We sell pool equipment under our own brand and have it made under contract. Owners of small family pools keep asking for a cordless robot that vacuums the pool floor, and we have none to offer.

We need a design for a four-wheeled floor cleaner that meets these needs:

1. Volume: 30,000 a year.
2. Pool: flat floors up to 8 × 4 m, 2 m deep, in tile, liner or plaster.
3. Running: 1.5 h on a charge, at 10 m/min or more.
4. Cleaning: at least 4 m³/h through the filter. It holds back grains of 0.2 mm and larger, and takes 1.5 L of debris, 0.5 kg wet.
5. Navigation: it finds the walls itself, with nothing to set up in the pool.
6. Obstacles: it passes over drain grates that stand 7 mm high.
7. Size: at most 380 × 380 × 225 mm, and 5.5 kg dry.
8. Lifting: one grip, used with the robot full of water, that bears 220 N. The water runs out within 20 s.
9. Environment: IP68 at 2 m, in chlorinated or salt water up to 35 °C, and stored in the sun.
10. Safety: with the robot closed, a 12 mm test finger can't reach the pump's turning parts.
11. Charging: within 5 h from our existing 12.6 V, 2 A charger with its 5.5 × 2.1 mm plug. The battery stays under 100 Wh, for simpler shipping.
12. Upkeep: the owner empties the filter from above without tools, and can clear the pump with a screwdriver.
13. Sourcing: bought parts are catalogue types, so that we can change contract maker.
14. Cost: aim for €110 ex works, without the charger.

# The design

## What the pool asks of the robot

The inlet is 140 mm wide. At 15 m/min it sweeps 0.14 × 15 × 90 = 189 m² in one charge, nearly six times the 32 m² floor. A wider mouth would sweep more, but slow the water at its edge.

Three load cases matter:

- **Depth:** 2 m of water is 0.2 bar. I design the sealed parts for 0.5 bar.
- **Lifting:** 220 N at the grip, twice the weight of the full robot. Full, it weighs about 110 N, and one wheel may take all of that when it is set down.
- **Clogging:** I estimate 8 kPa of suction inside the hull with a blocked filter, still to be measured.

## Flood the hull, seal one box

A sealed hull of about 250 × 300 × 150 mm would displace 11 L and float a 4.55 kg robot. So the hull floods and serves as the suction chamber. One box of about 1.4 L keeps motors, battery and main board dry.

Water enters under the tail, lifts a flap, crosses the basket from inside to outside and leaves upward through a propeller. The jet helps to press the wheels down.

Stacking the pump on the basket would shorten the path. With this basket, whose cover ends at 170 mm, motor to outlet would need another 126 mm: 296 mm against the 225 allowed. A flatter basket would fit, but couldn't come out upward past the pump. They stand one behind the other.

## Nine cells of 2.6 Ah

Pump, drives and electronics draw about 4.5 A, or 50 W. The charger fixes three cells in series.

| Pack of 2.6 Ah cells | Energy | Run at 50 W | Verdict |
|---|---|---|---|
| 3S2P | 58 Wh | 1.15 h | too short |
| 3S3P | 87 Wh | 1.7 h | chosen |
| 3S4P | 115 Wh | 2.3 h | over 100 Wh |

## One pinion between two wheels

| Drive | For | Against |
|---|---|---|
| Motor in each wheel | simple gears | two more motors and sealed shafts, against the cost aim |
| Tracks | grip | two belts of about 870 mm that wear on plaster |
| One gearmotor a side, driving both wheels | two motors, all wheels driven | open gears in sandy water |

I take the third. A 28-tooth pinion of module 1.5 meshes with a 93-tooth ring on each wheel. This sets the wheelbase at 1.5 × 121 = 181.5 mm and turns both wheels the same way. The 160 mm wheels make 100 × 28/93 = 30 rpm, or 15 m/min. On a nearly empty battery, at 9 V, that leaves 15 × 9/12 = 11 m/min; gearmotors of 80 rpm would fall to 9.

**Thrust:** the gearmotor gives 0.32 N m, so about 0.96 N m a side after gear losses, and 2 × 0.96/0.08 = 24 N in all. I estimate 8 N on the wheels under water; at a friction of 0.5 they slip at 4 N. Motor torque is therefore reserve for grit and seals.

**Steering:** the sides run at different speeds. The track of 308 mm exceeds the wheelbase, so turning on the spot needs at most 4 × 91/154 = 2.4 N of thrust.

**Teeth:** in a jam the pinion carries 0.72 N m, or 34 N at its pitch radius of 21 mm. On 6.4 mm of face that is about 12 MPa, a fifth of acetal's yield strength. Backlash of 0.4 mm lets finer sand pass; wear by coarser grains is to be tested.

**Axles:** 10 mm stubs pressed into the chassis. 110 N acts 15.3 mm outside the boss: 18 MPa in the steel, and up to 8 on the ASA round it, whose press fit is to be tested for creep.

## Pump, seals and basket

The pump motor gives 0.1 N m at 2,800 rpm, 29 W. Moving 4 m³/h against 4 kPa takes 4.4 W, so 15 % efficiency is enough; whether this propeller reaches that pressure is to be tested. It sits directly on the shaft.

Each of the three shafts leaves the box through two 6 × 16 × 7 lip seals with grease between them. A 3 mm cord in a 2.3 mm groove seals the cover, under 16 screws at most 49 mm apart.

The basket holds about 1.9 L behind 150 micron mesh. It has 0.3 mm of play round the inlet nozzle, enough to let grains past, so a soft lip on its foot closes the gap. The lip is moulded 0.5 mm smaller than the nozzle all round, and still presses by 0.2 when the basket shifts by 0.3. Suction draws the chassis' side walls inward, so four tabs on the box's flange prop them apart.

## Finding the wall

A bumper needs a moving nose and a sealed switch. Two sonar transducers behind a fixed window need neither. The motors' pulses count the distance.

## Materials and processes

At 30,000 a year moulds pay, and features moulded in save screws.

| Pieces | Material | Process |
|---|---|---|
| Chassis, shell, grille, handle, side plates, wheel covers, panel with base | ASA, for sun | injection moulded; slides for wheel wells and window |
| Lid, window, sonar housing, light rings | PC | injection moulded |
| Wheels, pinions, bushes, lid catch | acetal, stable in water | injection moulded |
| Tyres | TPU | injection moulded |
| Box and cover | PC-ABS V0, around the battery | injection moulded; seal seat and pilot bore on one pin |
| Basket and its cover | PP | injection moulded; die-cut PP mesh welded into the basket |
| Propeller, hinge arms | PA6-GF30 | injection moulded |
| Duct | ABS | injection moulded |
| Keys, inlet lip | TPE | moulded into their rings and onto the basket |
| Axles, electrodes | 316 | cold headed |
| Strips, keepers | 316 | stamped |
| Battery strap; pump plate | galvanised steel; aluminium | stamped |
| Flaps | silicone | die-cut |
| Gasket, charge cap | silicone | compression moulded |
| Scraper | EPDM | compression moulded |
| Battery pad | foam | die-cut |
| Boards | FR4 | etched, reflowed |

## Lifting it out

The grip lies ahead of its screws, at y = −150 mm, with screws at −97 and −48. The front pair takes 220 × 102/49 = 458 N, or 229 N each. On about 5.7 mm of full thread that is 3 MPa in the ASA, which shears at about 25. The handle is vented so that trapped air can't lift the nose. Drain slots lie in the rear corners, lowest when the robot hangs.

## Cables, assembly and service

Panel and sonar cables reach the box through two M12 plugs and hang in side loops, so the shell can lie before the nose while they are connected. No cable crosses a moving joint.

The box is filled, closed and leak-tested, then gets propeller and duct. It goes into the chassis, followed by pinions and side plates. Basket, shell, grille and wheels come last.

The lid opens 100° and the basket lifts out. Two screws free the grille over the propeller.

## Check against the brief

| Need | Verdict |
|---|---|
| 30,000 a year | met by moulding, stamping and heading |
| 8 × 4 m floor | nearly six sweeps by area; pattern, and grip on tile, liner and plaster, to be tested |
| 1.5 h | met when new, 1.7 h; fails below 87 % of battery capacity. Cells of 2.9 Ah, 97 Wh in all, would move that to 78 %, if charging, then 4.4 h plus the taper, passes a test against the 5 h. Question to the buyer: must a worn battery still give 1.5 h? |
| 10 m/min | met by calculation, 15 at the motors' rated 12 V and 11 on a nearly empty battery, at 9 V; to be tested |
| 4 m³/h | to be tested |
| 0.2 mm grains | not shown: the 0.15 mm mesh holds them, and the lip closes the gap round the inlet nozzle, but the basket's cover has 0.2 mm of play round the rim and gaps in its skirt. If sand gets out there, it needs a soft seal too; that the basket still seats and lifts freely is to be tested |
| 1.5 L, 0.5 kg | met, 1.9 L; carrying 0.5 kg to be tested |
| Finds walls | to be tested |
| 7 mm grates | to be tested: 8.4 mm is free under the scraper's screw heads and the rubber bends, but climbing the edge takes a friction of up to 0.45 |
| Size | met, 342 × 337 × 203 mm |
| 5.5 kg | 4.55 kg budgeted; to be weighed |
| 220 N grip | the handle's own screws hold by calculation; handle, shell and the shell's screws to be tested |
| Drained in 20 s | 10 to 15 s expected, to be tested; about 0.2 L stays |
| IP68, pool water, sun | to be tested |
| Test finger | met, outlet gaps up to 10.4 mm |
| Charger, 5 h | plug fits; 7.8/2 = 3.9 h plus the final taper, to be tested |
| Under 100 Wh | met, 87 |
| Upkeep | met: lid, basket and its cover open by hand, two screws free the grille |
| Catalogue parts | missed for the three motors, which need long ground shafts; seals, cells and connectors are standard. Question to the buyer: is a shaft drawing that any motor maker can follow enough? |
| €110 | not costed, quotes needed before release; two drive motors for four wheels and moulded-in features serve it |

**A danger I don't accept:** the shaft seals wear, and water that reaches the lithium cells can cause fire or burst the box. Two leak pins therefore hang from the main board to 0.6 mm over the box's floor, and the cells lie 2 mm over it. Once the pins are wet, the controller stops the motors, blinks both lights and blocks charging until the box is repaired. The box still needs a relief valve for gas: how much a failing cell gives off, and how fast, has to be found first, to set the valve's bore and opening pressure. A wear test must set when the seals are changed.

**Weak spots still open:**
- Hull seams leak some suction past the inlet. If that leaves under 4 m³/h through the filter, they need gaskets.
- A wheel has 1.6 mm to its pinion's face and rocks 0.8. With a clogged basket the walls may bring its rim 1.0 nearer, 1.8 in all, so the two could rub. The pinion must lose more than 0.2 mm of width, or the walls be stiffened; the tank test must then show it.

The model that follows has neither the relief valve, the larger cells nor the wider wheel gap. The valve, the gap, the wear test and the quotes hold up its release, and so do the buyer's answers on the motors and on whether a worn battery must still give 1.5 h.

design.py (build123d, millimetres) builds the pieces and their assembly, and ends with product, the parts list, where each made piece names the folder of its shop programs. Its other words: bodies: what moves as one, the first standing still; joins: how the copies of a body hold; joints: a tree, each at 0 in the pose drawn; after: joints that move first; holds_by: the pair that keeps a setting, or hand, or load; stops: copies that meet at the end of a range; couples: gears, screws, belts and cables; rolls: how it runs on the floor; cables: drawn only; order: each copy with the way it comes from, and how far; show: about six seconds of the product at work; comes_out: pulls right out; along: threaded on before the wire is fixed; limbs: a latch, tab or flap that bends as part of its piece; yearly: how many are made in a year; spec: the ratings, loads, sizes and flows of such a product; drives: what moves each axis; tools: tool points with their payload. Part 1 of 3:

FILE: design.py
"""Cordless four-wheel pool floor cleaner. The nose points to -y; the origin is on the floor, midway between the wheels."""

import functools
import math

from build123d import *


WALL = 2.5
DRAFT = 1.0
RIB_DRAFT = 0.6
SEAM = 0.4  # gap between two covers
SIDES = (1, -1)

# Running gear
WHEEL_R = 80
MODULE = 1.5
RING_TEETH, PINION_TEETH = 93, 28
AXLE_Y = MODULE * (RING_TEETH + PINION_TEETH) / 2
AXLE_Z = WHEEL_R
TYRE_X, TYRE_WIDTH, TYRE_RIBS = 142, 25, 50
FRONT_SLOT_TEETH, REAR_SLOT_TEETH = 1.5, 10
RIM_R, FLANGE_R, COVER_R, HUB_CAP_R, SLOT_R = 71.5, 73.5, 69, 29.5, 50.5
SCALLOP_R, SCALLOP_TIP = 90, 38.5
TYRE_STRETCH = 1.5  # the tyre's bore is moulded 2 % under its rim
GEAR_X, RING_WIDTH, PINION_WIDTH, BACKLASH = 129.5, 8, 6.4, 0.4  # a wheel rocks and floats 0.8 at the mesh, half its gap to the pinion
AXLE_D, AXLE_PLAY, AXLE_BOSS_X, AXLE_END_X = 10, 0.15, 138.7, 160.5
BUSH_D, BUSH_LENGTH, BUSH_FLANGE = 14, 6.5, 1.5
SLEEVE_D, SLEEVE_X, SLEEVE_GAP = 12, 110.8, 0.3
DRIVE_PIN_D, DRIVE_PIN_X = 2.5, 115.5  # across the shaft, in a slot of the sleeve: 14 MPa on the acetal at the peak of 0.72 N m

# Hull
HULL_X = 140.3
FENDER_R = 75
SHOULDER_X = 115
FLOOR_Z = 14
HULL_STATIONS = range(-144, 145, 4)
NOSE_STEP, NOSE_RADII = 9, (75, 75, 75, 75, 75, 75, 75.3, 76.2, 77.8, 80, 83.3, 88)
BACK_ROWS = ((-75, 173, 153.3), (-57, 176, 147.5), (-38, 177.5, 140.5), (-19, 177.5, 133.5), (0, 176.8, 130.5),
             (19, 175.8, 133.5), (38, 174.5, 140.5), (57, 173, 147.5), (74, 171.3, 153))  # y, crown, lower edge of the flank
TAIL_STEP, TAIL_RADII = 14, (89.3, 88, 83.5, 79, 76.3, 75, 75, 75)  # below the shoulder
SCOOP_Y, SCOOP_R, SCOOP_X, SCOOP_SLOPE = -151, 140, 95, 0.68
WINDOW_Y, WINDOW_Z, WINDOW_W, WINDOW_H = -119.7, 129, 85, 31.5
FUNNEL_FLOOR = (53, 107.5, 23)  # half width, bottom, corner radius
FUNNEL_MOUTH, FUNNEL_DEPTH = (95, 95, 66), 35
CHIN_TOP, CHIN_FOOT = (57, -143, 72.5), (77, -119, FLOOR_Z)  # corners of the recess under the nose
CHIN_FLARE = 50

# Cabin: deck, outlet and lid
RIDGE_X, RIDGE_REAR_Y, RIDGE_Z, RIDGE_FALL = 96.5, 94, 197.3, 0.055
LID_SEAM_Y, LID_GAP = 22, 0.3
DOME_LEVELS = ((124.5, 148.8, -62, 0.92), (124, 146.4, -50, 0.92), (123, 143, -38, 0.9), (121.6, 138, -26, 0.84),
               (118.4, 130, -14.5, 0.73), (112.5, 120, -6.8, 0.66), (105, 107, -2.1, 0.64), (96.5, 94, 0, 0.65), 
               (88, 84, 0.7, 0.65))  # half width, rear end, height from the ridge, fullness of the corners
DECK_ROWS = ((-115, 168.8, 12), (-98, 168.8, 12), (-81, 168.8, 12), (-64, 169.6, 11), (-47, 173, 8.5), (-30, 177.5, 5.8), (-13, 181.5, 5),
             (4, 184.2, 5), (21, 185.9, 5), (38, 187, 5), (55, 187.6, 5), (72, 188, 5), (89, 188, 5), (106, 187.5, 5),
             (123, 187, 5), (140, 186.5, 5), (157, 186, 5))  # y, floor of the trough, fullness of its sides
LID_SEAT_Z, LID_SEAT_FALL = 171, 0.075
PUMP_Y = -6
OUTLET_R, OUTLET_Z, OUTLET_DISH_R = 31, 183.3, 41
GRILLE_R, GRILLE_EAR_X, GRILLE_EAR_W, GRILLE_EAR_R, GRILLE_GAP = 41.6, 60, 32, 14, 0.2
GRILLE_Z, GRILLE_WALL = 172, 2.2  # the floor of its seat in the deck
SLATS, SLAT_PITCH, SLAT_DEPTH, SLAT_LEAN = 5, 10.5, 7.3, 5
SLAT_TOP_Z = OUTLET_Z - 0.5
SLAT_FOOT_Z = SLAT_TOP_Z - SLAT_DEPTH
DECK_WELL_X, DECK_WELL_D = 49.5, 9
PANEL_Y, PANEL_Z, PANEL_W, PANEL_D = -76, 173, 108, 32
KEY_X, KEY_D, LIGHT_RING_D = 28, 17, 22  # the right key
KEY_PRESS, SOCKET_PAD_Y, KEY_PLUG_X = 4, 7.7, 12
TETHER_W, TETHER_T, TETHER_Y, CAP_LIFT = 4, 1.3, -17.9, 13.5  # the charge cap's tail
PANEL_FOOT_Z, PANEL_EAR_X, KEY_BOARD_Z, KEY_SCREW_X, SOCKET_Z = 150, 60, 158.4, 45, 167

# Handle
HANDLE_END_Y, HANDLE_SPLIT_Z, HANDLE_RISE = -32, 176.2, 0.092
HANDLE_ROWS = (((120.2, -24), (72.5, -24), 0.5, 199.9), ((120.2, -48), (74, -48), 0.52, 201.2), ((120.1, -72), (76.5, -70), 0.55, 202.2),
               ((119.6, -96), (79, -90), 0.58, 202.8), ((117.8, -118), (79.5, -106), 0.62, 203), ((111.5, -138), (76, -118), 0.66, 203),
               ((99.5, -152), (68, -126), 0.69, 203), ((81, -160), (56, -130.5), 0.7, 203), ((56, -163.8), (39, -132.5), 0.7, 203),
               ((28, -165.5), (20, -133.5), 0.7, 203), ((0, -166), (0, -134), 0.7, 203))  # outer edge, inner edge, place and height of the crest
FOOT_Z, FOOT_FRONT_Y = 152.5, -112.5

GRIP_SCREWS = [(side * x, y) for side in SIDES for x, y in ((22, -149), (60, -145), (92, -131), (98, -72))]
FOOT_SCREWS = [(side * 98, y) for side in SIDES for y in (-97, -48)]
FOOT_DRAINS, WEEP_D, VENT_X, VENT_W, VENT_Z = [(side * 108, -72) for side in SIDES], 3, 97.5, 3, 196.8  # the handle floods, or its air would lift the nose

# Chassis
WALL_X, BAY_X = 127, 124.3  # outer and inner face of a side wall at axle height
WALL_TOP_GAP, LIP_GAP, LIP_LAP, LIP_T = 0.3, 0.15, 3, 1.2  # a lip of the shell laps each side wall, and the suction draws the wall against it
ARCH_R, WAIST_Z = 72.6, 129
SIDE_PLATE_X, SIDE_PLATE_FOOT, SIDE_SCREW_RISE = 138, 26, 29
GUSSET_R, GUSSET_CREST_R = 63, 56  # inside each wheel's gear ring they span the side wall, which the suction draws in
CORNER_SCREWS = [(side * 115, end * 151.5) for side in SIDES for end in SIDES]
TOWER_Z = 97  # where the shell's bosses stand on the chassis' towers
INLET_Y, INLET_W, INLET_D, NOZZLE_Z = 94, 140, 25, 38
SCRAPER_Y, STRIP_PITCH, STRIP_W = 116, 60, 9
# The drains lie in the rear corners of the floor, lowest when the robot hangs from its handle: 0.2 L stays behind
DRAIN_X, DRAIN_Y, DRAIN_W, DRAIN_SLOTS, DRAIN_SLOT_D, DRAIN_SLOT_PITCH = 106, 101.25, 26, 4, 8, 11
DRAIN_PITCH, DRAIN_STRIP_Y, DRAIN_LAP = 20, 72, 4
LIMBER_X, LIMBER_YS, LIMBER_W = 106, (-66, 0, 62), 10  # gaps in the floor's ribs lead the last water to the drains
DRAIN_FLAP_T, INLET_FLAP_T, SCRAPER_T, STRIP_T = 1, 2, 2, 1.5
SPIGOT_D, SQUEEZED = 5.4, 0.85  # a strip seats on spigots, with its rubber at this share of its thickness
SPRUE_Y = 10

# Lid hinge and catch
HINGE_X, HINGE_Y, HINGE_Z, LID_OPEN = 97, -8, 186, 100
ARM_T, NECK_R, NECK_W, ARM_STOP = 4, 36, 8, 3
ARM_PAD_Z, ARM_PAD_T, ARM_PAD_W, ARM_SCREW_YS = 177.5, 4.5, 12, (38, 58)
HOLD_DOWN_XS, HOLD_DOWN_Y = (74, 86), 75  # ribs under the lid that keep the basket seated and the ends of its cover shut
LID_FOOT_XS, LID_FOOT_Y, LID_FOOT_GAP = (49, 61), 26, 0.3  # ribs under the lid's front edge, which the suction draws onto the shell's seat
KEEPER_Y, KEEPER_PITCH, PIN_D, HINGE_PIN_LENGTH = -19, 12, 3, 12
CATCH_Y, CATCH_Z, CATCH_T, CATCH_BARB, CATCH_OPEN, CATCH_SCREW_YS = 126, 151, 2.5, 1.7, 7, (98, 110)
CATCH_W, CATCH_ROOT_Z, TAB_Y, TAB_Z, TAB_T, TAB_LIFT = 16, 168, 152, 163.6, 2.4, 1.25  # the tab stands out of the lid's tail; 4 to 6 N under it free the barb

# Filter basket, 2 litres
BASKET_X, BASKET_FRONT, BASKET_REAR, BASKET_FOOT, BASKET_TOP, BASKET_WALL = 105, 39.5, 119, 24, 160, 2
BASKET_Y = (BASKET_FRONT + BASKET_REAR) / 2
PANE_W, SIDE_PANE_W, PANE_H, MULLION, PANE_Z, MESH_T = 40, 23, 31, 6, 90, 0.3
SKIRT_H, SKIRT_GAP, SKIRT_OUT, SKIRT_LEAD = 7, 0.2, 1.8, 0.6  # the cover laps the rim all round, and the suction presses the walls against it
KNUCKLE_X, KNUCKLE_Y, KNUCKLE_W, KNUCKLE_REACH, BASKET_PIN_LENGTH, COVER_OPEN = 55, 35, 7, 7.3, 16, 100
KNUCKLE_Z, KNUCKLE_ROUND, HEEL_R, KNUCKLE_RIB = BASKET_TOP - SKIRT_H + 1, 2.5, 6, 8  # the pins lie near the skirt's edge, so that it swings away from the wall
CHIMNEY_Z, FLAP_SCREW_Y, FLAP_OPEN = 44, 72, 50

# Sealed motor box
BOX_X, BOX_STEM_X, BOX_REAR, BOX_WAIST, BOX_FRONT = 90, 64, 21, -31, -100  # inside, at the rim
BOX_FOOT, BOX_RIM, BOX_WALL, BOX_POST_Z, BOX_LEG_Z = 36, 104, 3, 47, 25
BOX_TOP = BOX_RIM + BOX_WALL
BOX_RIB_T, BOX_RIB_H, COVER_BEAM_H = 1.7, 7.5, 4  # floor and cover bear 0.5 bar
CORD_D, CORD_OUT, GROOVE_W, GROOVE_DEPTH = 3, 4.1, 3.8, 2.3
BOX_SCREW_OUT, FLANGE_OUT, BOX_BOSS_D, BOX_BOSS_H = 8.8, 12.6, 7, 11  # from the inside of the rim
STRUT_Y, STRUT_W, STRUT_GAP, STRUT_LEAD = 23, 10, 0.3, 10  # tabs of the flange hold the chassis' side walls apart against the suction
BOX_SCREW_SEATS = (((20, BOX_REAR), 90), ((58, BOX_REAR), 90), ((BOX_X - 0.7, BOX_REAR - 0.7), 45), ((BOX_X, -22), 0), ((BOX_STEM_X + 4.1, BOX_WAIST - 4.1), -45),
                   ((BOX_STEM_X, -73), 0), ((BOX_STEM_X - 1.8, BOX_FRONT + 1.8), -45), ((22, BOX_FRONT), -90))  # on the right rim, and the way outward; 49 apart at most
BOX_LEGS = [(side * x, y) for side in SIDES for x, y in ((40, -88), (76, 0))]
SHAFT_D, SHAFT_FLAT, SEAL_D, SEAL_W, SEALS = 6, 5.5, 16, 7, 2  # on each shaft two radial seals DIN 3760 6 x 16 x 7 with grease between them
GEARMOTOR_X, GEARMOTOR_D, GEARMOTOR_LENGTH, GEARMOTOR_PCD, SHAFT_END_X = 89, 37, 50, 31, 122  # 37 mm gearbox face
PILOT_D, PILOT_LENGTH, PILOT_PLAY, SHAFT_LAND = 12, 6, 0.06, 5  # each motor's pilot enters a bore that one core pin forms with the seals' seat
DRIVE_SEAL_X, DRIVE_SCREW_X, CRADLE_X = GEARMOTOR_X + PILOT_LENGTH + 0.5, BOX_X + BOX_WALL + 0.3, 48
BATTERY_W, BATTERY_D, BATTERY_H, BATTERY_Y = 95, 69, 37, -63.5  # nine 18650 cells, five over four
PAD_T, PAD_SQUEEZED = 3, 2
BATTERY_Z = BOX_FOOT + BOX_WALL + PAD_SQUEEZED
STRAP_T, STRAP_W, STRAP_SCREW_X, STRAP_Y = 1.2, 16, 56, -75
PUMP_D, PUMP_LENGTH, PUMP_PCD, PUMP_SHAFT_Z = 42, 45, 25, 146
PUMP_PLATE_W, PUMP_PLATE_D, PUMP_PLATE_T, DRUM_D, DRUM_H = 140, 44, 2, 32, 3
PUMP_FACE_Z, PUMP_SEAL_Z = BOX_RIM - PUMP_PLATE_T, BOX_TOP + DRUM_H
PUMP_PLATE_SCREWS = [(side * 44, end * 14) for side in SIDES for end in SIDES]  # from the pump's axis
BOARD_T, BOARD_R, BOARD_W, BOARD_D, BOARD_Y, BOARD_Z = 1.6, 2, 117, 45, -75, 84  # its plugs' pins stand clear of the battery strap
BOARD_SCREWS = [(side * 54, end * 18) for side in SIDES for end in SIDES]  # from the board's middle
LEAK_PINS, LEAK_PIN_D, LEAK_PIN_LENGTH = ((51.5, 11.2), (55.5, 11.2)), 1.5, 47  # from the board's middle; they end 0.6 over the box's floor, and the cells lie 2 over it
M12_X, M12_Y, M12_ELBOW_Z, M12_REACH = 49, -40.5, 25, 38  # the two M12 connectors (IEC 61076-2-101)
ELECTRODE_X, ELECTRODE_Y, ELECTRODE_Z, RING_SEAT_D, RING_SEAT_H = 80, -22, BOX_TOP + 4, 5.4, 2  # seat of an O-ring 3 x 1.5
CABLE_D, CABLE_SEAT_D, CABLE_SEAL_LENGTH = 3.8, 7, 6
CLIP_Y, CLIP_W, CLIP_T = 9.5, 8, 1  # a cable clip under each front handle screw
DUCT_Z, DUCT_EAR_R, DUCT_POST_Z = 124, 46, GRILLE_Z - WALL
PROPELLER_R, PROPELLER_Z, BLADES, BLADE_SWEEP, BLADE_PITCH = 30.3, 141, 4, 66, 45
PLUG_X = {"sonar": -43.5, "left motor": -31, "water": -20, "pump": -5, "battery": 10.5, "right motor": 26.5, "panel": 42}  # along the board's rear edge

# Sonar, from the face of the window
TRANSDUCER_X, SONAR_DEPTH, SONAR_BOARD_Z, SONAR_SCREW_X = 20, 27, -20, 33
SONAR_PLUG_X, SONAR_PLUG_Y = 18.5, -5.5


def tan(degrees):
    return math.tan(math.radians(degrees))


def polar(radius, degrees):
    return radius * math.cos(math.radians(degrees)), radius * math.sin(math.radians(degrees))


def outline(corners):
    """A flat face on XY through corners (x, y) or (x, y, radius)."""
    points, edges, ends = [Vector(*c[:2]) for c in corners], [], []
    for k, (corner, p) in enumerate(zip(corners, points)):
        a, b = (points[k - 1] - p).normalized(), (points[(k + 1) % len(points)] - p).normalized()
        radius, half = corner[2] if len(corner) > 2 else 0, math.radians(a.get_angle(b)) / 2
        reach = radius / math.tan(half)
        ends.append((p + a * reach, p + (a + b).normalized() * (radius / math.sin(half) - radius), p + b * reach))
    for k, (start, middle, end) in enumerate(ends):
        if (start - ends[k - 1][2]).length > 1e-6:
            edges.append(Edge.make_line(ends[k - 1][2], start))
        if (start - end).length > 1e-6:
            edges.append(Edge.make_three_point_arc(start, middle, end))
    face = Face(Wire(edges))
    return face if face.normal_at().Z > 0 else -face


def grown(corners, grow):
    """The corners of an anticlockwise outline, moved outward by grow."""
    points, out = [Vector(*c[:2]) for c in corners], []
    for k, (corner, p) in enumerate(zip(corners, points)):
        a, b = (p - points[k - 1]).normalized(), (points[(k + 1) % len(points)] - p).normalized()
        q = p + Vector(a.Y + b.Y, -a.X - b.X) * (grow / (1 + a.dot(b)))
        out.append((q.X, q.Y, corner[2] + math.copysign(1, a.cross(b).Z) * grow) if len(corner) > 2 else (q.X, q.Y))
    return out


def oblong(x0, x1, y0, y1, r=0):
    return outline([(x0, y0, r), (x1, y0, r), (x1, y1, r), (x0, y1, r)])


def stadium(width, height, x=0, y=0):
    return oblong(x - width / 2, x + width / 2, y - height / 2, y + height / 2, min(width, height) / 2)


def prism(face, z0, z1, draft=0):
    """The face at z0, drawn to z1 and narrowing by the draft on its way."""
    face = (face if z1 > z0 else -face).moved(Pos(0, 0, z0))
    way = Vector(0, 0, z1 - z0)
    return Solid.extrude_taper(face, way, draft) if draft else Solid.extrude(face, way)


def block(x0, x1, y0, y1, z0, z1, r=0, draft=0):
    return prism(oblong(min(x0, x1), max(x0, x1), min(y0, y1), max(y0, y1), r), z0, z1, draft)


def across(corners, x0, x1, draft=0):
    """A side profile (y, z), drawn from x0 to x1."""
    return Plane.YZ.location * prism(outline(corners), x0, x1, draft)


def turned(corners, x=0, y=0):
    """A profile (r, z), revolved about the upright through x, y."""
    return Solid.revolve(Plane.XZ.location * outline(corners), 360, Axis.Z).moved(Pos(x, y))


def post(d, z0, z1, x=0, y=0, draft=RIB_DRAFT):
    """A round boss or core pin: d at z0, growing by the draft toward z1."""
    return turned([(0, z0), (d / 2, z0), (d / 2 + abs(z1 - z0) * tan(draft), z1), (0, z1)], x, y)


def pilot(screw, mouth, end, x=0, y=0):
    """The cored hole of a thread-forming screw, 0.8 of its diameter, with a lead-in."""
    r, way = 0.4 * screw, math.copysign(1, end - mouth)
    return turned([(0, mouth - way * 0.2), (r + 0.6, mouth - way * 0.2), (r, mouth + way * 0.4), (r - abs(end - mouth) * tan(0.5), end), (0, end)], x, y)


def spigot(rubber, face, way, x, y):
    """Stands out of the face at that height, up (1) or down (-1), through a rubber of this thickness."""
    return post(SPIGOT_D, face + way * SQUEEZED * rubber, face - way, x, y)


def cable_nipple(face, x):
    """Below the outer face of a 2 mm floor: the nipple, and the cuts for a cable and its seal."""
    mouth = face - CABLE_SEAL_LENGTH - 0.2
    return post(CABLE_SEAT_D + 3.6, mouth, face + 1, x), [post(CABLE_D + 0.6, face + 3, face - 1, x), post(CABLE_SEAT_D, face, mouth - 1, x)]


def ruled(*faces):
    return Solid.make_loft([face.outer_wire() for face in faces], ruled=True)


def sector(corners, sweep):
    """A profile (r, z), revolved through an angle that is centred on +x."""
    return Solid.revolve(Plane.XZ.location * outline(corners), sweep, Axis.Z).rotate(Axis.Z, -sweep / 2)


def rib(x0, y0, x1, y1, thickness, crest, root):
    """A straight rib: its thickness at the height crest, growing by the draft toward root."""
    length, grow = math.hypot(x1 - x0, y1 - y0), abs(root - crest) * tan(RIB_DRAFT)
    wall = block(-grow, length + grow, -thickness / 2 - grow, thickness / 2 + grow, root, crest, draft=RIB_DRAFT)
    return wall.moved(Location((x0, y0, 0), (0, 0, math.degrees(math.atan2(y1 - y0, x1 - x0)))))


def runs(start, end, gaps):
    """The stretches of a floor rib between its limber gaps."""
    ends = [start, *(at + way * LIMBER_W / 2 for at in gaps if start < at < end for way in (-1, 1)), end]
    return list(zip(ends[::2], ends[1::2]))


def along_x(solid, y=0, z=0):
    """Lays a solid's z axis along x, at y, z."""
    return solid.moved(Pos(0, y, z) * Plane.YZ.location)


def flatted(d, flat):
    """The section of a shaft with one flat."""
    x = flat - d / 2
    y = math.sqrt(d**2 / 4 - x**2)
    return Face(Wire([Edge.make_three_point_arc((x, y), (-d / 2, 0), (x, -y)), Edge.make_line((x, -y), (x, y))]))


def shaft_bore(mouth, end, flat=True):
    """The cored seat of a motor shaft, flatted or round: a lead-in, a drafted guide, and a straight land that is 0.04 tight."""
    land = end - SHAFT_LAND
    steps = ((mouth, 2 * (land - mouth) * tan(0.55) - 0.04), (land, -0.04), (end, -0.04))
    if flat:
        bore = ruled(*(flatted(SHAFT_D + more, SHAFT_FLAT + more).moved(Pos(0, 0, z)) for z, more in steps))
    else:
        bore = turned([(0, mouth), *(((SHAFT_D + more) / 2, z) for z, more in steps), (0, end)])
    return bore + post(SHAFT_D + 1.4, mouth - 0.1, mouth + 1.3, draft=-45)


def gear(teeth):
    """The section of a 20 degree involute gear, with a tooth on +x."""
    pitch = MODULE * teeth / 2
    base, root, tip = pitch * math.cos(math.radians(20)), pitch - 1.25 * MODULE, pitch + MODULE

    def half(r):
        angle = math.acos(min(base / r, 1))
        return math.degrees((math.pi * MODULE - BACKLASH) / (4 * pitch) + tan(20) - math.radians(20) - math.tan(angle) + angle)

    edges, step = [], 360 / teeth
    for at in (k * step for k in range(teeth)):
        up, down = ([polar(r, at + way * half(r)) for r in (root, pitch, tip)] for way in (-1, 1))
        edges += [Edge.make_three_point_arc(*up), Edge.make_line(up[2], down[2]), Edge.make_three_point_arc(*down[::-1]), Edge.make_line(down[0], polar(root, at + step - half(root)))]
    return Face(Wire(edges))


def both_sides(solid):
    return [solid, solid.mirror(Plane.YZ)]


def finer(rows):
    """The rows, with one more on a smooth curve between each two."""
    before, after = ([3 * a - 3 * b + c for a, b, c in zip(*end)] for end in (rows[:3], rows[:-4:-1]))
    padded, out = [before, *rows, after], [rows[0]]
    for a, b, c, d in zip(padded, padded[1:], padded[2:], padded[3:]):
        out += [tuple((9 * (q + r) - p - s) / 16 for p, q, r, s in zip(a, b, c, d)), c]
    return out


def carved(stock, rows, keep):
    """The stock, cut by a smooth surface through rows of points: the side on which keep lies."""
    surface = Face.make_surface_from_array_of_points(rows, tol=0.08, min_deg=3, max_deg=3)
    return next(solid for solid in stock.split(surface, keep=Keep.ALL) if solid.is_inside(keep))


def soft_max(a, b, blend):
    return (a + b + math.hypot(a - b, blend)) / 2


# The skin. Each body takes the depth below the outer face: 0 gives the outside, WALL the room within.

WINDOW_PLACE = Location((0, WINDOW_Y, WINDOW_Z), (90 - DRAFT, 0, 0))


def scooped(x, y, z):
    """The nose, pressed flat between the fenders."""
    face = SCOOP_Y + SCOOP_R - math.sqrt(SCOOP_R**2 - (z - AXLE_Z) ** 2) - SCOOP_SLOPE * soft_max(abs(x) - SCOOP_X, 0, 4)
    return soft_max(y, face, 1.5), z


@functools.cache
def upper_profile(x):
    roll = (max(abs(x) - SHOULDER_X, 0) / (HULL_X - SHOULDER_X)) ** 2
    nose = [polar(r + (FENDER_R - r) * roll, NOSE_STEP * (k - 1)) for k, r in enumerate(NOSE_RADII)]
    tail = [polar(r + (FENDER_R - r) * roll, 90 - TAIL_STEP * k) for k, r in enumerate(TAIL_RADII)]
    rows = [*((-AXLE_Y - u, AXLE_Z + v) for u, v in nose), *((y, top + (edge - top) * roll) for y, top, edge in BACK_ROWS), *((AXLE_Y + u, AXLE_Z + v) for u, v in tail)]
    return [scooped(x, y, z) for y, z in finer(finer(rows))]


@functools.cache
def lower_profile(x):
    arc = [polar(FENDER_R, angle) for angle in range(-80, 11, 2)]
    return [scooped(x, -AXLE_Y - u, AXLE_Z + v) for u, v in arc]


def sunk(profile, x, depth):
    """The points of a hull profile at x, depth below the surface."""
    here, out = [Vector(0, *p) for p in profile(x)], []
    for k, (p, a, b) in enumerate(zip(here, profile(x - 0.5), profile(x + 0.5))):
        along = (here[min(k + 1, len(here) - 1)] - here[max(k - 1, 0)]).normalized()
        inward = Vector(0, along.Z, -along.Y)
        slope = inward.dot(Vector(0, *b) - Vector(0, *a))
        out.append(Vector(x, 0, 0) + p + inward * (depth * math.hypot(1, slope)))
    return out


@functools.cache
def upper_hull(depth=0):
    stock = block(depth - HULL_X, HULL_X - depth, -200, 200, AXLE_Z - depth, 220, draft=RIB_DRAFT)
    return carved(stock, [sunk(upper_profile, x, depth) for x in HULL_STATIONS], (0, 0, 100))


@functools.cache
def lower_hull(depth=0):
    r, half = FENDER_R - depth, HULL_X if not depth else WALL_X + (BAY_X - WALL_X) * depth / WALL
    rear = across([(-210, AXLE_Z - r), (AXLE_Y + r, AXLE_Z - r, r), (AXLE_Y + r, 100), (-210, 100)], -150, 150)
    stock = rear & block(-half, half, -200, 190, AXLE_Z + depth, FLOOR_Z + depth, draft=RIB_DRAFT)
    return carved(stock, [sunk(lower_profile, x, depth) for x in HULL_STATIONS], (0, 0, 50))


def funnel(depth=0):
    """The recess of the sonar window, open to the top."""
    faces = []
    for (half, bottom, r), y, side, below in ((FUNNEL_FLOOR, WINDOW_Y + depth, 0.45, 0.75), (FUNNEL_MOUTH, WINDOW_Y - FUNNEL_DEPTH, 1.35, 1.1)):
        half, bottom, r = half + side * depth, bottom - below * depth, r + side * depth
        faces.append(Pos(0, y - WINDOW_Y) * WINDOW_PLACE * outline([(-half, bottom - WINDOW_Z, r), (half, bottom - WINDOW_Z, r), (half + 1.5, 45), (-half - 1.5, 45)]))
    return ruled(*faces)


def chin(depth=0):
    """The raked recess under the nose."""
    (top_x, top_y, top_z), (foot_x, foot_y, foot_z) = CHIN_TOP, CHIN_FOOT
    length, faces = math.hypot(top_y - foot_y, top_z - foot_z), []
    plane = Plane((0, top_y, top_z), x_dir=(1, 0, 0), z_dir=(0, foot_z - top_z, top_y - foot_y))
    for out in (-depth, 22):
        grow = out * tan(CHIN_FLARE) + depth / math.cos(math.radians(CHIN_FLARE))
        top, foot = top_x + 0.7 * grow, top_x + 1.3 * (foot_x - top_x) + 1.05 * grow
        faces.append(plane.offset(out).location * outline([(-foot, -1.3 * length), (foot, -1.3 * length), (top, grow, 12 + grow), (-top, grow, 12 + grow)]))
    return ruled(*faces)


def ridge_z(y):
    return RIDGE_Z - RIDGE_FALL * (y - LID_SEAM_Y)


@functools.cache
def dome(depth=0):
    """The outside of the cabin, from the shoulder up to the ridge."""
    wires, levels = [], finer(DOME_LEVELS)
    for k, (half, rear, height, square) in enumerate(levels):
        below, above = levels[max(k - 1, 0)], levels[min(k + 1, len(levels) - 1)]
        lean = math.atan2(below[0] - above[0], above[2] - below[2])
        half, rear, height = half - depth * math.cos(lean), rear - 1.1 * depth * math.cos(lean), height - depth * math.sin(lean)
        knee = LID_SEAM_Y + square * (rear - LID_SEAM_Y)
        plan = [(half, LID_SEAM_Y - 90), (half, LID_SEAM_Y), (half, knee), (half, knee), (square * half, rear), (square * half, rear), (0, rear)]
        right = [Vector(x, y, ridge_z(y) + height) for x, y in plan]
        left = [Vector(-p.X, p.Y, p.Z) for p in right[::-1]]
        wires.append(Wire([Edge.make_line(*right[:2]), Edge.make_bezier(*right[1:]), Edge.make_bezier(*left[:-1]), Edge.make_line(*left[-2:]), Edge.make_line(left[-1], right[0])]))
    return Solid.make_loft(wires)


def trough_z(x, y, floor, fullness):
    reach = ((abs(x) / RIDGE_X) ** 3.2 + (max(y - LID_SEAM_Y, 0) / (RIDGE_REAR_Y - LID_SEAM_Y)) ** 3.2) ** (1 / 3.2)
    rise = reach**fullness if reach < 1 else 3 - 2 * math.exp(fullness * (1 - reach) / 2)
    return floor + (ridge_z(min(y, RIDGE_REAR_Y)) - floor) * rise


@functools.cache
def trough(depth=0):
    """What is scooped out of the cabin's top, between the ridges."""
    rows = []
    for y, floor, fullness in finer(finer(DECK_ROWS)):
        points = []
        for x in range(-129, 130, 3):
            z = trough_z(x, y, floor, fullness)
            slopes = trough_z(x + 0.5, y, floor, fullness) - trough_z(x - 0.5, y, floor, fullness), trough_z(x, y + 0.5, floor, fullness) - trough_z(x, y - 0.5, floor, fullness)
            points.append((x, y, z - depth * math.hypot(1, 1.5 * math.tanh(math.hypot(*slopes) / 1.5))))
        rows.append(points)
    return carved(block(-126, 126, -112, 154, 150, 300), rows, (0, 0, 290))


def lid_seat_z(y):
    return LID_SEAT_Z - LID_SEAT_FALL * (y - LID_SEAM_Y)


def lid_space(grow=0, lift=None):
    """All that lies over the lid's seat and behind its seam, round the outlet. The seam follows the swing of the hinge."""
    y, low = LID_SEAM_Y - grow, -grow if lift is None else lift
    space = across([(y + 0.4, lid_seat_z(y) + low), (y, 188), (y - 4, 205), (200, 205), (200, lid_seat_z(200) + low)], -150, 150)
    return space - post(2 * (OUTLET_DISH_R - grow), 210, 150, 0, PUMP_Y, draft=DRAFT)


def handle_split_z(y):
    return HANDLE_SPLIT_Z + HANDLE_RISE * (HANDLE_END_Y - y)


def handle_half(way):
    """All that lies above (1) or below (-1) the handle's seam."""
    return across([(-200, handle_split_z(-200)), (0, handle_split_z(0)), (0, 180 + 60 * way), (-200, 180 + 60 * way)], -150, 150)


@functools.cache
def handle_body(way, depth=0):
    """The U of the handle above (1) or below (-1) its seam, running 2 past the seam."""
    rows, wires = [*HANDLE_ROWS, *(((-o[0], o[1]), (-i[0], i[1]), at, z) for o, i, at, z in HANDLE_ROWS[-2::-1])], []
    for outer, inner, at, crest in rows:
        outer, inner = Vector(*outer), Vector(*inner)
        span, along = (inner - outer).length, (inner - outer).normalized()

        def spot(u, h):
            p = outer + along * u
            return Vector(p.X, p.Y, handle_split_z(p.Y) + h)

        a, b = depth, span - depth * 1.15
        if way > 0:
            c = at * span - 0.25 * depth
            h, w = crest - spot(c, 0).Z - depth, b - c
            arcs = [[(a - 0.1, -2 - depth), (a + 0.1, 0.55 * h), (a + 0.45 * (c - a), h), (c, h)],
                    [(c, h), (c + 0.2 * w, h), (c + 0.25 * w, 0.9 * h), (c + 0.5 * w, 0.45 * h - 0.3 * depth), (b, 0.35 * h - 0.5 * depth), (b + 0.2, -2 - depth)]]
        else:
            h = 1.25 * depth - 11
            arcs = [[(a * 1.4 - 1.3 - 0.6 * depth, 2 + depth), (a + 4, 0.6 * h), (a + 5, h), (b - 4, h), (b - 3, 0.6 * h), (b + 1.1 + 0.4 * depth, 2 + depth)]]
        edges = [Edge.make_bezier(*(spot(*p) for p in arc)) for arc in arcs]
        wires.append(Wire([*edges, Edge.make_line(edges[-1].end_point(), edges[0].start_point())]))
    return Solid.make_loft(wires)


def handle_plan(way, depth=0):
    """Ends the handle's arms at the deck, and rounds their inner corners."""
    y, x, r = HANDLE_END_Y - depth, 70 + depth, 20 - depth
    plan = outline([(-135, -180), (135, -180), (135, y), (x, y, r), (x, -70), (-x, -70), (-x, y, r), (-135, y)])
    return prism(plan, HANDLE_SPLIT_Z - 8 * way, HANDLE_SPLIT_Z + 40 * way, RIB_DRAFT) if way > 0 else prism(plan, HANDLE_SPLIT_Z + 20, FOOT_Z - 5, RIB_DRAFT)


def foot(grow=0, floor=FOOT_Z, top=190, heel=(3, 16)):
    """The right foot of the handle; grown, its socket in the shell. heel: the radii of its rear corners."""
    faces = []
    for z in (floor, top):
        up = z - HANDLE_SPLIT_Z
        outer, inner, rear = 119.2 + 0.13 * up + grow, 73.8 - 0.02 * up - grow, HANDLE_END_Y - 1.1 + 0.02 * up + grow
        front = FOOT_FRONT_Y - 0.04 * up - grow
        corners = [(inner + 8.5, front, 4 + grow), (outer - 1.5, front, 9 + grow), (outer, rear, heel[0] + grow), (inner - 0.8, rear, heel[1] + grow)]
        faces.append(outline(corners).moved(Pos(0, 0, z)))
    return ruled(*faces)


def pod(depth=0):
    """The pad that carries the control panel."""
    return prism(stadium(PANEL_W + 34 - 2.4 * depth, PANEL_D + 21 - 2.4 * depth, 0, PANEL_Y), PANEL_Z - 14, PANEL_Z - depth, 25)


def grille_plan(grow, z0, z1, draft):
    """The outline of the outlet grille, a disc with two ears, between two heights."""
    x, y, r = GRILLE_EAR_X + grow, GRILLE_EAR_W / 2 + grow, GRILLE_EAR_R + grow
    return block(-x, x, PUMP_Y - y, PUMP_Y + y, z0, z1, r, draft) + post(2 * (GRILLE_R + grow), z0, z1, 0, PUMP_Y, -draft)


@functools.cache
def grille_body(depth=0):
    """Flush with the deck; the ring stands out of it in front and is dished into it behind."""
    with BuildPart() as body:
        add(block(-70, 70, PUMP_Y - 50, PUMP_Y + 50, 160, 200))
        add(trough(depth), mode=Mode.SUBTRACT)
        add(turned([(0, 165), (OUTLET_R + 17 - 1.35 * depth, 165), (OUTLET_R + 1 + depth, OUTLET_Z - 2.7 * depth), (0, OUTLET_Z - 2.7 * depth)], 0, PUMP_Y))
        add(turned([(0, OUTLET_Z - 0.3 - depth), (OUTLET_R + 0.5, OUTLET_Z - 0.3 - depth), (OUTLET_R + 20, OUTLET_Z + 7.5 - 1.1 * depth), (0, OUTLET_Z + 7.5)], 0, PUMP_Y), mode=Mode.SUBTRACT)
        add(grille_plan(-depth, GRILLE_Z - depth, 195, DRAFT), mode=Mode.INTERSECT)
    return body.part


@functools.cache
def shell_body(depth=0):
    end, x = HANDLE_END_Y - 1.5 + depth, 100 - depth
    with BuildPart() as body:
        add(dome(depth))
        add(prism(outline([(-130, 160), (-130, end), (-x, end), (-x, depth - 56), (x, depth - 56), (x, end), (130, end), (130, 160)]), 120, 210), mode=Mode.INTERSECT)
        add(upper_hull(depth))
        add([trough(depth), funnel(depth)], mode=Mode.SUBTRACT)
        add(pod(depth))
        add(grille_plan(GRILLE_GAP + depth, GRILLE_Z - depth, 200, -RIB_DRAFT), mode=Mode.SUBTRACT)
        add([lid_space(depth), *both_sides(foot(1.3 + depth, FOOT_Z - depth, 210, (-0.8, 11.5)))], mode=Mode.SUBTRACT)
    return body.part


@functools.cache
def lid_body(depth=0):
    return dome(depth) - trough(depth)


# Body

def waist(drop=0):
    """The lower edge of the flank between the wheel arches: its radius, and where it runs into them."""
    rise = WAIST_Z - AXLE_Z
    radius = (AXLE_Y**2 + rise**2 - ARCH_R**2) / (2 * (ARCH_R - rise))
    share = radius / (radius + ARCH_R)
    return radius + drop, (AXLE_Y * share, WAIST_Z + radius - (rise + radius) * share)


def arches(grow=0, reach=8):
    """The right side's opening for both wheels."""
    y, z = waist()[1]
    end, top, z = AXLE_Y + ARCH_R + grow, polar(ARCH_R + grow, 45), z + grow
    rear = [(y, z), (AXLE_Y + top[0], AXLE_Z + top[1]), (end, AXLE_Z)]
    edges = [Edge.make_three_point_arc((-y, z), (0, WAIST_Z + grow), (y, z)), Edge.make_three_point_arc(*rear), Edge.make_three_point_arc(*((-u, v) for u, v in rear))]
    corners = [(end, AXLE_Z), (end, 70), (-end, 70), (-end, AXLE_Z)]
    face = Face(Wire([*edges, *(Edge.make_line(a, b) for a, b in zip(corners, corners[1:]))]))
    return along_x(Solid.extrude(face.moved(Pos(0, 0, 136.5)), (0, 0, reach)))


def basket_opening():
    """The hole in the lid's seat: for the basket, its knuckles and the lid's hinge arms."""
    x, rear, front = BASKET_X + SKIRT_OUT + 1.2, CATCH_Y - 2.5, KNUCKLE_Y - HEEL_R
    right = [(44, BASKET_FRONT - SKIRT_OUT - 1.2), (44, front), (HINGE_X - 7, front), (HINGE_X - 7, 23.5), (x, 23.5), (x, rear, 12)]
    return outline([*right, *((-c[0], *c[1:]) for c in right[::-1])])


def slat_ys():
    return [PUMP_Y + 1.5 + SLAT_PITCH * (k - SLATS // 2) for k in range(SLATS)]


def arm_slot(grow=0):
    """The right hinge arm's way through the step behind the deck; its roof stops the open lid."""
    roof = HINGE_Z + (21.3 - HINGE_Y) * tan(LID_OPEN - 95) + ARM_STOP
    return block(HINGE_X - 7 - grow, HINGE_X + 7 + grow, 14, 26, 160, roof + grow, draft=RIB_DRAFT)


def bay_x(z):
    """The inner face of the chassis' right wall."""
    return BAY_X + (z - AXLE_Z - WALL) * tan(RIB_DRAFT)


def wall_lip():
    """Hangs from the shell inside the right wall, from nose to tail."""
    edge, skin = sunk(upper_profile, WALL_X + 0.5, WALL + WALL_TOP_GAP + LIP_LAP)[::4], sunk(upper_profile, BAY_X - 1, 0.3)[::4]
    sections = []
    for p, q in zip(edge, skin):
        inner = bay_x(max(p.Z, 105)) - LIP_GAP - LIP_T
        sections.append(Wire.make_polygon([(inner, p.Y, p.Z), (bay_x(p.Z) - LIP_GAP, p.Y, p.Z), (bay_x(q.Z) - LIP_GAP, q.Y, q.Z), (inner - 0.5, q.Y, q.Z)]))
    return Solid.make_loft(sections)


def make_upper_shell():
    pin_r = PIN_D / 2
    with BuildPart() as room:
        add(shell_body(WALL))
        with BuildPart(mode=Mode.SUBTRACT):
            add([post(8, TOWER_Z, 135, x, y) for x, y in CORNER_SCREWS])
            add([rib(x, y, x, y * 1.09, 1.4, TOWER_Z + 5, 135) for x, y in CORNER_SCREWS])
            add(both_sides(wall_lip()))
            add([post(6.4, PANEL_FOOT_Z + WALL, 175, side * PANEL_EAR_X, PANEL_Y) for side in SIDES])
            add(rib(-10, CATCH_Y - 1.5, 10, CATCH_Y - 1.5, 1.7, CATCH_Z, 164))
            for x in (side * HINGE_X for side in SIDES):
                for way in SIDES:
                    add(rib(x + way * 3.6, KEEPER_Y + 1, x + way * 3.6, HINGE_Y + 5, 2.2, HINGE_Z - pin_r - 0.1, 200))
                    add(post(6.4, HINGE_Z - pin_r - 0.1, 200, x + way * KEEPER_PITCH / 2, KEEPER_Y))
    with BuildPart() as shell:
        add(shell_body())
        add(room.part, mode=Mode.SUBTRACT)
        with BuildPart(mode=Mode.SUBTRACT):
            add(both_sides(arches()))
            add(WINDOW_PLACE * prism(stadium(WINDOW_W + 0.4, WINDOW_H + 0.4), 0.6, -3.2, 1.6))
            add(turned([(0, DUCT_POST_Z - 1), (OUTLET_R + 3.9, DUCT_POST_Z - 1), (OUTLET_R + 2.4, DUCT_POST_Z + 0.5), (OUTLET_R + 2.4, GRILLE_Z + 1), (0, GRILLE_Z + 1)], 0, PUMP_Y))  # pilots the duct
            add(prism(stadium(PANEL_W + 0.3, PANEL_D + 0.3, 0, PANEL_Y), 168, 176))
            add(block(-TETHER_W / 2 - 0.4, TETHER_W / 2 + 0.4, PANEL_Y + TETHER_Y - 0.15, PANEL_Y - 14, 168, 176))
            add([prism(basket_opening(), 158, 173), *both_sides(arm_slot())])
            add(block(-9, 9, CATCH_Y - 0.3, CATCH_Y + 7, 159, 166))
            for side in SIDES:
                add(post(3.8, DUCT_POST_Z - 1, GRILLE_Z + 1, side * DECK_WELL_X, PUMP_Y, 0))
                add(pilot(2.9, PANEL_FOOT_Z + WALL, 168, side * PANEL_EAR_X, PANEL_Y))
                add([pilot(2.9, HINGE_Z - pin_r - 0.1, HINGE_Z + 5.5, side * HINGE_X + way * KEEPER_PITCH / 2, KEEPER_Y) for way in SIDES])
                slot = [(HINGE_Y - pin_r - 0.25, 183), (HINGE_Y + pin_r + 0.25, 183), (HINGE_Y + pin_r + 0.15, HINGE_Z + pin_r + 0.15, 1.5), (HINGE_Y - pin_r - 0.15, HINGE_Z + pin_r + 0.15, 1.5)]
                add(across(slot, side * HINGE_X - 6, side * HINGE_X + 6))
            add([pilot(4.2, TOWER_Z, TOWER_Z + 20, x, y) for x, y in CORNER_SCREWS])
            add([post(4.6, FOOT_Z - WALL - 1, FOOT_Z + 1, x, y, 0) for x, y in FOOT_SCREWS])
            add([post(WEEP_D, FOOT_Z - WALL - 1, FOOT_Z + 1, x, y, 0) for x, y in FOOT_DRAINS])
    return shell.part


def under_slats():
    """The room under the zigzag from slat to slat, along which the mould's halves meet."""
    teeth = [corner for y in slat_ys() for corner in ((y - SLAT_LEAN - 1, SLAT_FOOT_Z + 0.03), (y + 1, SLAT_TOP_Z - 0.03))]
    return across([(-50, 170), (40, 170), (40, teeth[-1][1]), *teeth[::-1], (-50, teeth[0][1])], -40, 40)


def make_outlet_grille():
    """Two screws hold it; taken off, it lays the propeller open for cleaning."""
    wells = [side * DECK_WELL_X for side in SIDES]
    with BuildPart() as room:
        add(grille_body(GRILLE_WALL))
        add([post(2 * OUTLET_R + 5.2, GRILLE_Z - 3, 190, 0, PUMP_Y, DRAFT), *(post(DECK_WELL_D + 3.4, GRILLE_Z - 3, 190, x, PUMP_Y, DRAFT) for x in wells)], mode=Mode.SUBTRACT)
    with BuildPart() as grille:
        add(grille_body())
        add(room.part, mode=Mode.SUBTRACT)
        add(post(2 * OUTLET_R - 0.1, SLAT_FOOT_Z, 192, 0, PUMP_Y, DRAFT) - under_slats(), mode=Mode.SUBTRACT)
        add(post(2 * OUTLET_R - 0.2, SLAT_TOP_Z, GRILLE_Z - 1, 0, PUMP_Y, DRAFT) & under_slats(), mode=Mode.SUBTRACT)
        for x in wells:
            add([post(DECK_WELL_D - 0.3, GRILLE_Z + WALL, 192, x, PUMP_Y, DRAFT), post(3.8, GRILLE_Z - 1, GRILLE_Z + WALL + 1, x, PUMP_Y, 0)], mode=Mode.SUBTRACT)
        for y in slat_ys():
            slat = across([(y - SLAT_LEAN - 1.1, SLAT_FOOT_Z), (y - SLAT_LEAN + 1.1, SLAT_FOOT_Z), (y + 1.1, SLAT_TOP_Z), (y - 1.1, SLAT_TOP_Z)], -40, 40)
            add(slat & post(2 * OUTLET_R + 0.8, 170, 190, 0, PUMP_Y, 0))
    return grille.part


def side_wall():
    """The chassis' right wall above the seam, up to the shell."""
    points = [Vector(p.Y, p.Z) for p in sunk(upper_profile, WALL_X + 0.5, WALL + WALL_TOP_GAP)[::4]]
    edge = Edge.make_spline(points)
    profile = Face(Wire([edge, Edge.make_line(points[-1], points[0])]))
    wall = along_x(Solid.extrude(profile.moved(Pos(0, 0, 120)), (0, 0, WALL_X - 120)))
    top = bay_x(170)
    return wall - block(-top, top, -190, 190, 170, 60, draft=RIB_DRAFT)


def wheel_well():
    y, low = AXLE_Y + ARCH_R, polar(ARCH_R, -57)
    rear = [(AXLE_Y + low[0], AXLE_Z + low[1]), (AXLE_Y + polar(ARCH_R, -30)[0], AXLE_Z + polar(ARCH_R, -30)[1]), (y, AXLE_Z)]
    chains = [[(y, AXLE_Z), (y, 90), (-y, 90), (-y, AXLE_Z)], [rear[0], (rear[0][0], 5), (-rear[0][0], 5), (-rear[0][0], rear[0][1])]]
    edges = [Edge.make_three_point_arc(*((way * u, v) for u, v in rear)) for way in SIDES] + [Edge.make_line(a, b) for c in chains for a, b in zip(c, c[1:])]
    face = Face(Wire(edges))
    return along_x(prism(face if face.normal_at().Z > 0 else -face, HULL_X + 1, WALL_X, DRAFT))


def underside_screws():
    """Where screws go up into the floor: the scraper's, then the drain flaps'."""
    return [(k * STRIP_PITCH, SCRAPER_Y) for k in (-1, 0, 1)], [(side * DRAIN_X + way * DRAIN_PITCH / 2, DRAIN_STRIP_Y) for side in SIDES for way in SIDES]


def inlet(grow, z0, z1, draft=RIB_DRAFT):
    return block(-INLET_W / 2 - grow, INLET_W / 2 + grow, INLET_Y - INLET_D / 2 - grow, INLET_Y + INLET_D / 2 + grow, z0, z1, 4 + grow, draft)


def make_chassis():
    floor = FLOOR_Z + WALL
    under = [(x, y, rubber) for screws, rubber in zip(underside_screws(), (SCRAPER_T, DRAIN_FLAP_T)) for x, y in screws]
    with BuildPart() as room:
        add(lower_hull(WALL))
        add(chin(WALL), mode=Mode.SUBTRACT)
        with BuildPart(mode=Mode.SUBTRACT):
            add([post(12.4, TOWER_Z + 2, FLOOR_Z, x, y) for x, y in CORNER_SCREWS])
            add([rib(x, y, x, y * 1.1, 2.4, AXLE_Z - 2, 30) for x, y in CORNER_SCREWS])
            add([post(13.6, BOX_LEG_Z + 2, FLOOR_Z, x, y) for x, y in BOX_LEGS])
            add([post(6.4, BASKET_FOOT - 1, FLOOR_Z, x, y) for x, y, _ in under])
            add(inlet(2.1, FLOOR_Z, NOZZLE_Z))
            add([rib(x0, y, x1, y, 1.5, floor + 6, FLOOR_Z) for y in (-104, -30, 32) for x0, x1 in runs(-126, 126, (-LIMBER_X, LIMBER_X))])
            for side in SIDES:
                add([rib(side * 88, y0, side * 88, y1, 1.5, BASKET_FOOT, FLOOR_Z) for y0, y1 in runs(32, 122, LIMBER_YS)])
                add([rib(side * (BASKET_X + 0.2), y, side * 126, y, 1.3, 64, FLOOR_Z) for y in (BASKET_Y - 22, BASKET_Y + 22)])
                add([rib(side * 20, y0, side * 20, y1, 1.5, floor + 5, FLOOR_Z) for y0, y1 in runs(-126, 32, (-112, *LIMBER_YS))])
    with BuildPart() as chassis:
        add(lower_hull())
        add([chin(), room.part, *both_sides(wheel_well())], mode=Mode.SUBTRACT)
        add([post(12.4, TOWER_Z + 2, FLOOR_Z, x, y) - post(20, AXLE_Z - 1, 0, x, y) for x, y in CORNER_SCREWS])
        add([spigot(rubber, FLOOR_Z, -1, x, y) for x, y, rubber in under])
        add(post(7, FLOOR_Z - SQUEEZED * SCRAPER_T, FLOOR_Z + 1, 0, SPRUE_Y, 30))  # the sprue's pad
        add(both_sides(side_wall() & block(100, 140, -170, 170, AXLE_Z, 170)))
        for side in SIDES:
            bosses = [along_x(post(SLEEVE_D + 5, GEAR_X - 0.6, WALL_X - 1), 0, AXLE_Z)]
            bosses += [along_x(post(6.6, SIDE_PLATE_X - 4, WALL_X - 1), 0, AXLE_Z + way * SIDE_SCREW_RISE) for way in SIDES]
            for y in (-AXLE_Y, AXLE_Y):
                bosses.append(along_x(post(AXLE_D + 6.4, AXLE_BOSS_X, WALL_X - 1), y, AXLE_Z))
                gusset = ruled(oblong(6, GUSSET_R, -0.95, 0.95).moved(Pos(0, 0, WALL_X - 0.5)), oblong(6, GUSSET_CREST_R, -0.7, 0.7).moved(Pos(0, 0, AXLE_BOSS_X - 2)))
                bosses += [along_x(gusset.rotate(Axis.Z, angle), y, AXLE_Z) for angle in range(30, 360, 60)]
            add([boss.rotate(Axis.Z, 90 - 90 * side) for boss in bosses])
        with BuildPart(mode=Mode.SUBTRACT):
            for side in SIDES:
                holes = [along_x(turned([(0, 122), (SLEEVE_D / 2 + SLEEVE_GAP, 122), (SLEEVE_D / 2 + SLEEVE_GAP, GEAR_X - 1.1), (SLEEVE_D / 2 + 0.9, GEAR_X - 0.5), (0, GEAR_X - 0.5)]), 0, AXLE_Z)]
                holes += [along_x(pilot(2.9, SIDE_PLATE_X - 4, WALL_X - 1.2), 0, AXLE_Z + way * SIDE_SCREW_RISE) for way in SIDES]
                holes += [along_x(post(AXLE_D, 122, AXLE_BOSS_X + 1, draft=0), y, AXLE_Z) for y in (-AXLE_Y, AXLE_Y)]
                add([hole.rotate(Axis.Z, 90 - 90 * side) for hole in holes])
                with Locations((side * DRAIN_X, DRAIN_Y)):
                    with GridLocations(0, DRAIN_SLOT_PITCH, 1, DRAIN_SLOTS):
                        add(block(-DRAIN_W / 2, DRAIN_W / 2, -DRAIN_SLOT_D / 2, DRAIN_SLOT_D / 2, FLOOR_Z - 1, floor + 0.3, 3))
            for x, y in CORNER_SCREWS:
                add([post(8.6, TOWER_Z - WALL, 20, x, y), post(4.6, TOWER_Z - 4, TOWER_Z + 1, x, y, 0), post(8.4, TOWER_Z, TOWER_Z + 3, x, y, 12)])
            for x, y in BOX_LEGS:
                add([post(9, BOX_LEG_Z - WALL, FLOOR_Z - 1, x, y), post(4.6, BOX_LEG_Z - 4, BOX_LEG_Z + 1, x, y, 0), post(8.5, BOX_LEG_Z, BOX_LEG_Z + 3, x, y, 12)])
            add([pilot(2.9, FLOOR_Z - SQUEEZED * rubber, BASKET_FOOT - 2.2, x, y) for x, y, rubber in under])
            add(inlet(0.1, FLOOR_Z - 1, NOZZLE_Z + 1))
    return chassis.part

def make_side_plate():
    """Covers the pinion between two wheels. Built lying down: x along the robot, y from the axle line up, z outward from its back."""
    thick, (radius, _) = HULL_X - SIDE_PLATE_X - 0.2, waist(SEAM)
    with BuildPart() as plate:
        with BuildSketch():
            with Locations((0, SIDE_PLATE_FOOT - AXLE_Z)):
                Rectangle(76, 115, align=(Align.CENTER, Align.MIN))
            with Locations((-AXLE_Y, 0), (AXLE_Y, 0)):
                Circle(ARCH_R, mode=Mode.SUBTRACT)
            with Locations((0, WAIST_Z - AXLE_Z + radius - SEAM)):
                Circle(radius, mode=Mode.SUBTRACT)
        extrude(amount=thick)
        add(post(9, -0.3, 1))
        for y in (-SIDE_SCREW_RISE, SIDE_SCREW_RISE):
            add(post(9.8, -4, 1, 0, y))
            add([post(6.4, -2, thick + 1, 0, y), post(3.2, -5, 0, 0, y, 0)], mode=Mode.SUBTRACT)
    return plate.part


def handle_vents(reach=1):
    """A notch in the end wall of each arm, facing the deck."""
    return both_sides(block(VENT_X - VENT_W / 2, VENT_X + VENT_W / 2, HANDLE_END_Y - 5, HANDLE_END_Y + reach, HANDLE_SPLIT_Z - 2, VENT_Z, draft=DRAFT))


def make_handle_top():
    with BuildPart() as room:
        add(handle_body(1, WALL))
        add(handle_plan(1, WALL), mode=Mode.INTERSECT)
        add([post(6.4, handle_split_z(y) + 1, 206, x, y) for x, y in GRIP_SCREWS], mode=Mode.SUBTRACT)
    with BuildPart() as top:
        add(handle_body(1))
        add(handle_plan(1) & handle_half(1), mode=Mode.INTERSECT)
        add(room.part, mode=Mode.SUBTRACT)
        add([pilot(2.9, handle_split_z(y) + 1, 198.5, x, y) for x, y in GRIP_SCREWS], mode=Mode.SUBTRACT)
        add(handle_vents(), mode=Mode.SUBTRACT)
    return top.part


@functools.cache
def handle_underside(depth=0):
    with BuildPart() as body:
        add(handle_body(-1, depth))
        add(handle_plan(-1, depth), mode=Mode.INTERSECT)
        add(both_sides(foot(-depth, FOOT_Z + depth, 188)))
    return body.part


def make_handle_bottom():
    with BuildPart() as room:
        add(handle_underside(WALL))
        add([post(8.6, FOOT_Z + 14, FOOT_Z, x, y) for x, y in FOOT_SCREWS], mode=Mode.SUBTRACT)
        add([post(9.8, handle_split_z(y) + 5, FOOT_Z, x, y) for x, y in GRIP_SCREWS], mode=Mode.SUBTRACT)
    with BuildPart() as bottom:
        add(handle_underside())
        add(handle_half(-1), mode=Mode.INTERSECT)
        add(room.part, mode=Mode.SUBTRACT)
        add([post(9.2, handle_split_z(y) + 2.2, handle_split_z(y) - 1, x, y) for x, y in GRIP_SCREWS])
        with BuildPart(mode=Mode.SUBTRACT):
            for x, y in GRIP_SCREWS:
                z = handle_split_z(y) + 1
                add([post(6.2, z - 2, FOOT_Z - 1, x, y), post(3.2, z - 3, z + 1, x, y, 0), post(6.7, z, z + 3, x, y, 8)])
            add([pilot(4.2, FOOT_Z, FOOT_Z + 12, x, y) for x, y in FOOT_SCREWS])
            add([post(WEEP_D, FOOT_Z - 1, FOOT_Z + WALL + 1, x, y, 0) for x, y in FOOT_DRAINS])
    return bottom.part


def lid_screws():
    return [(side * HINGE_X, y) for side in SIDES for y in ARM_SCREW_YS], [(0, y) for y in CATCH_SCREW_YS]


def tab_notch(reach=150):
    """The catch's tab passes through it, and lifts the lid by its roof."""
    return block(-CATCH_W / 2 - 0.4, CATCH_W / 2 + 0.4, CATCH_Y, reach, TAB_Z - 5, TAB_Z + TAB_T + TAB_LIFT, draft=DRAFT)


def make_lid():
    screws = sum(lid_screws(), [])
    with BuildPart() as room:
        add(lid_body(WALL))
        add([post(6.6, ARM_PAD_Z, 200, x, y) for x, y in screws], mode=Mode.SUBTRACT)
    with BuildPart() as lid:
        add(lid_body())
        add(block(-22, 22, 130, 145, lid_seat_z(145) - 1, lid_seat_z(145) + 2.8, 4, DRAFT))  # guards the tab on both sides
        add(lid_space(-LID_GAP, 0), mode=Mode.INTERSECT)
        add([room.part, tab_notch()], mode=Mode.SUBTRACT)
        for (x0, x1), y, crest in ((HOLD_DOWN_XS, HOLD_DOWN_Y, BASKET_TOP + BASKET_WALL + 0.8), (LID_FOOT_XS, LID_FOOT_Y, lid_seat_z(LID_FOOT_Y) + LID_FOOT_GAP)):
            add([wall & lid_body(WALL / 2) for wall in both_sides(rib(x0, y, x1, y, 1.3, crest, 200))])
        add([pilot(2.9, ARM_PAD_Z, ARM_PAD_Z + (14.5 if x else 11.5 - (y - CATCH_SCREW_YS[0]) / 4), x, y) for x, y in screws], mode=Mode.SUBTRACT)
    return lid.part


def make_hinge_arm():
    """A goose neck, built about its pivot: x to the rear, y up, z across the robot."""
    pad, inner, outer = ARM_PAD_Z - HINGE_Z, NECK_R - NECK_W / 2, NECK_R + NECK_W / 2
    first, last = (y - HINGE_Y for y in ARM_SCREW_YS)
    with BuildPart() as arm:
        with BuildSketch():
            Circle(outer + 5)
            Circle(inner, mode=Mode.SUBTRACT)
            Polygon((0, 0), polar(60, -95), (60, -60), (60, pad - 1), (20, pad - 1), align=None, mode=Mode.INTERSECT)
            with Locations(Rot(0, 0, -95) * Pos(0, ARM_STOP)):
                Rectangle(outer + 5, NECK_W, align=(Align.MIN, Align.MAX))
            Circle(outer, mode=Mode.INTERSECT)
            Circle(5.3)
            Circle(PIN_D / 2 - 0.015, mode=Mode.SUBTRACT)
            Polygon((inner, pad - 14), (first - 3.4, pad - 4), (NECK_R - 2, pad - 4), align=None)
        extrude(amount=ARM_T / 2, both=True)
        for way in SIDES:
            add(block(NECK_R - 2.5, last + 5, pad - ARM_PAD_T, pad, 0, way * ARM_PAD_W / 2, draft=RIB_DRAFT))
        with Locations(*(Location((x, pad - ARM_PAD_T / 2, 0), (90, 0, 0)) for x in (first, last))):
            Cylinder(1.6, ARM_PAD_T + 1, mode=Mode.SUBTRACT)
    return arm.part


KEEPER_REACH = HINGE_Y - KEEPER_Y + 4.5
KEEPER = [(-10.5, -4.5, 2), (10.5, -4.5, 2), (10.5, KEEPER_REACH, 2), (2.6, KEEPER_REACH, 0.6), (2.6, 4, 0.6), (-2.6, 4, 0.6), (-2.6, KEEPER_REACH, 0.6), (-10.5, KEEPER_REACH, 2)]


def make_hinge_keeper():
    """Shuts the pin's slots from below. Built about the middle of its screws."""
    with BuildPart() as keeper:
        add(prism(outline(KEEPER), 0, STRIP_T))
        with GridLocations(KEEPER_PITCH, 0, 2, 1):
            Hole(1.6)
    return keeper.part
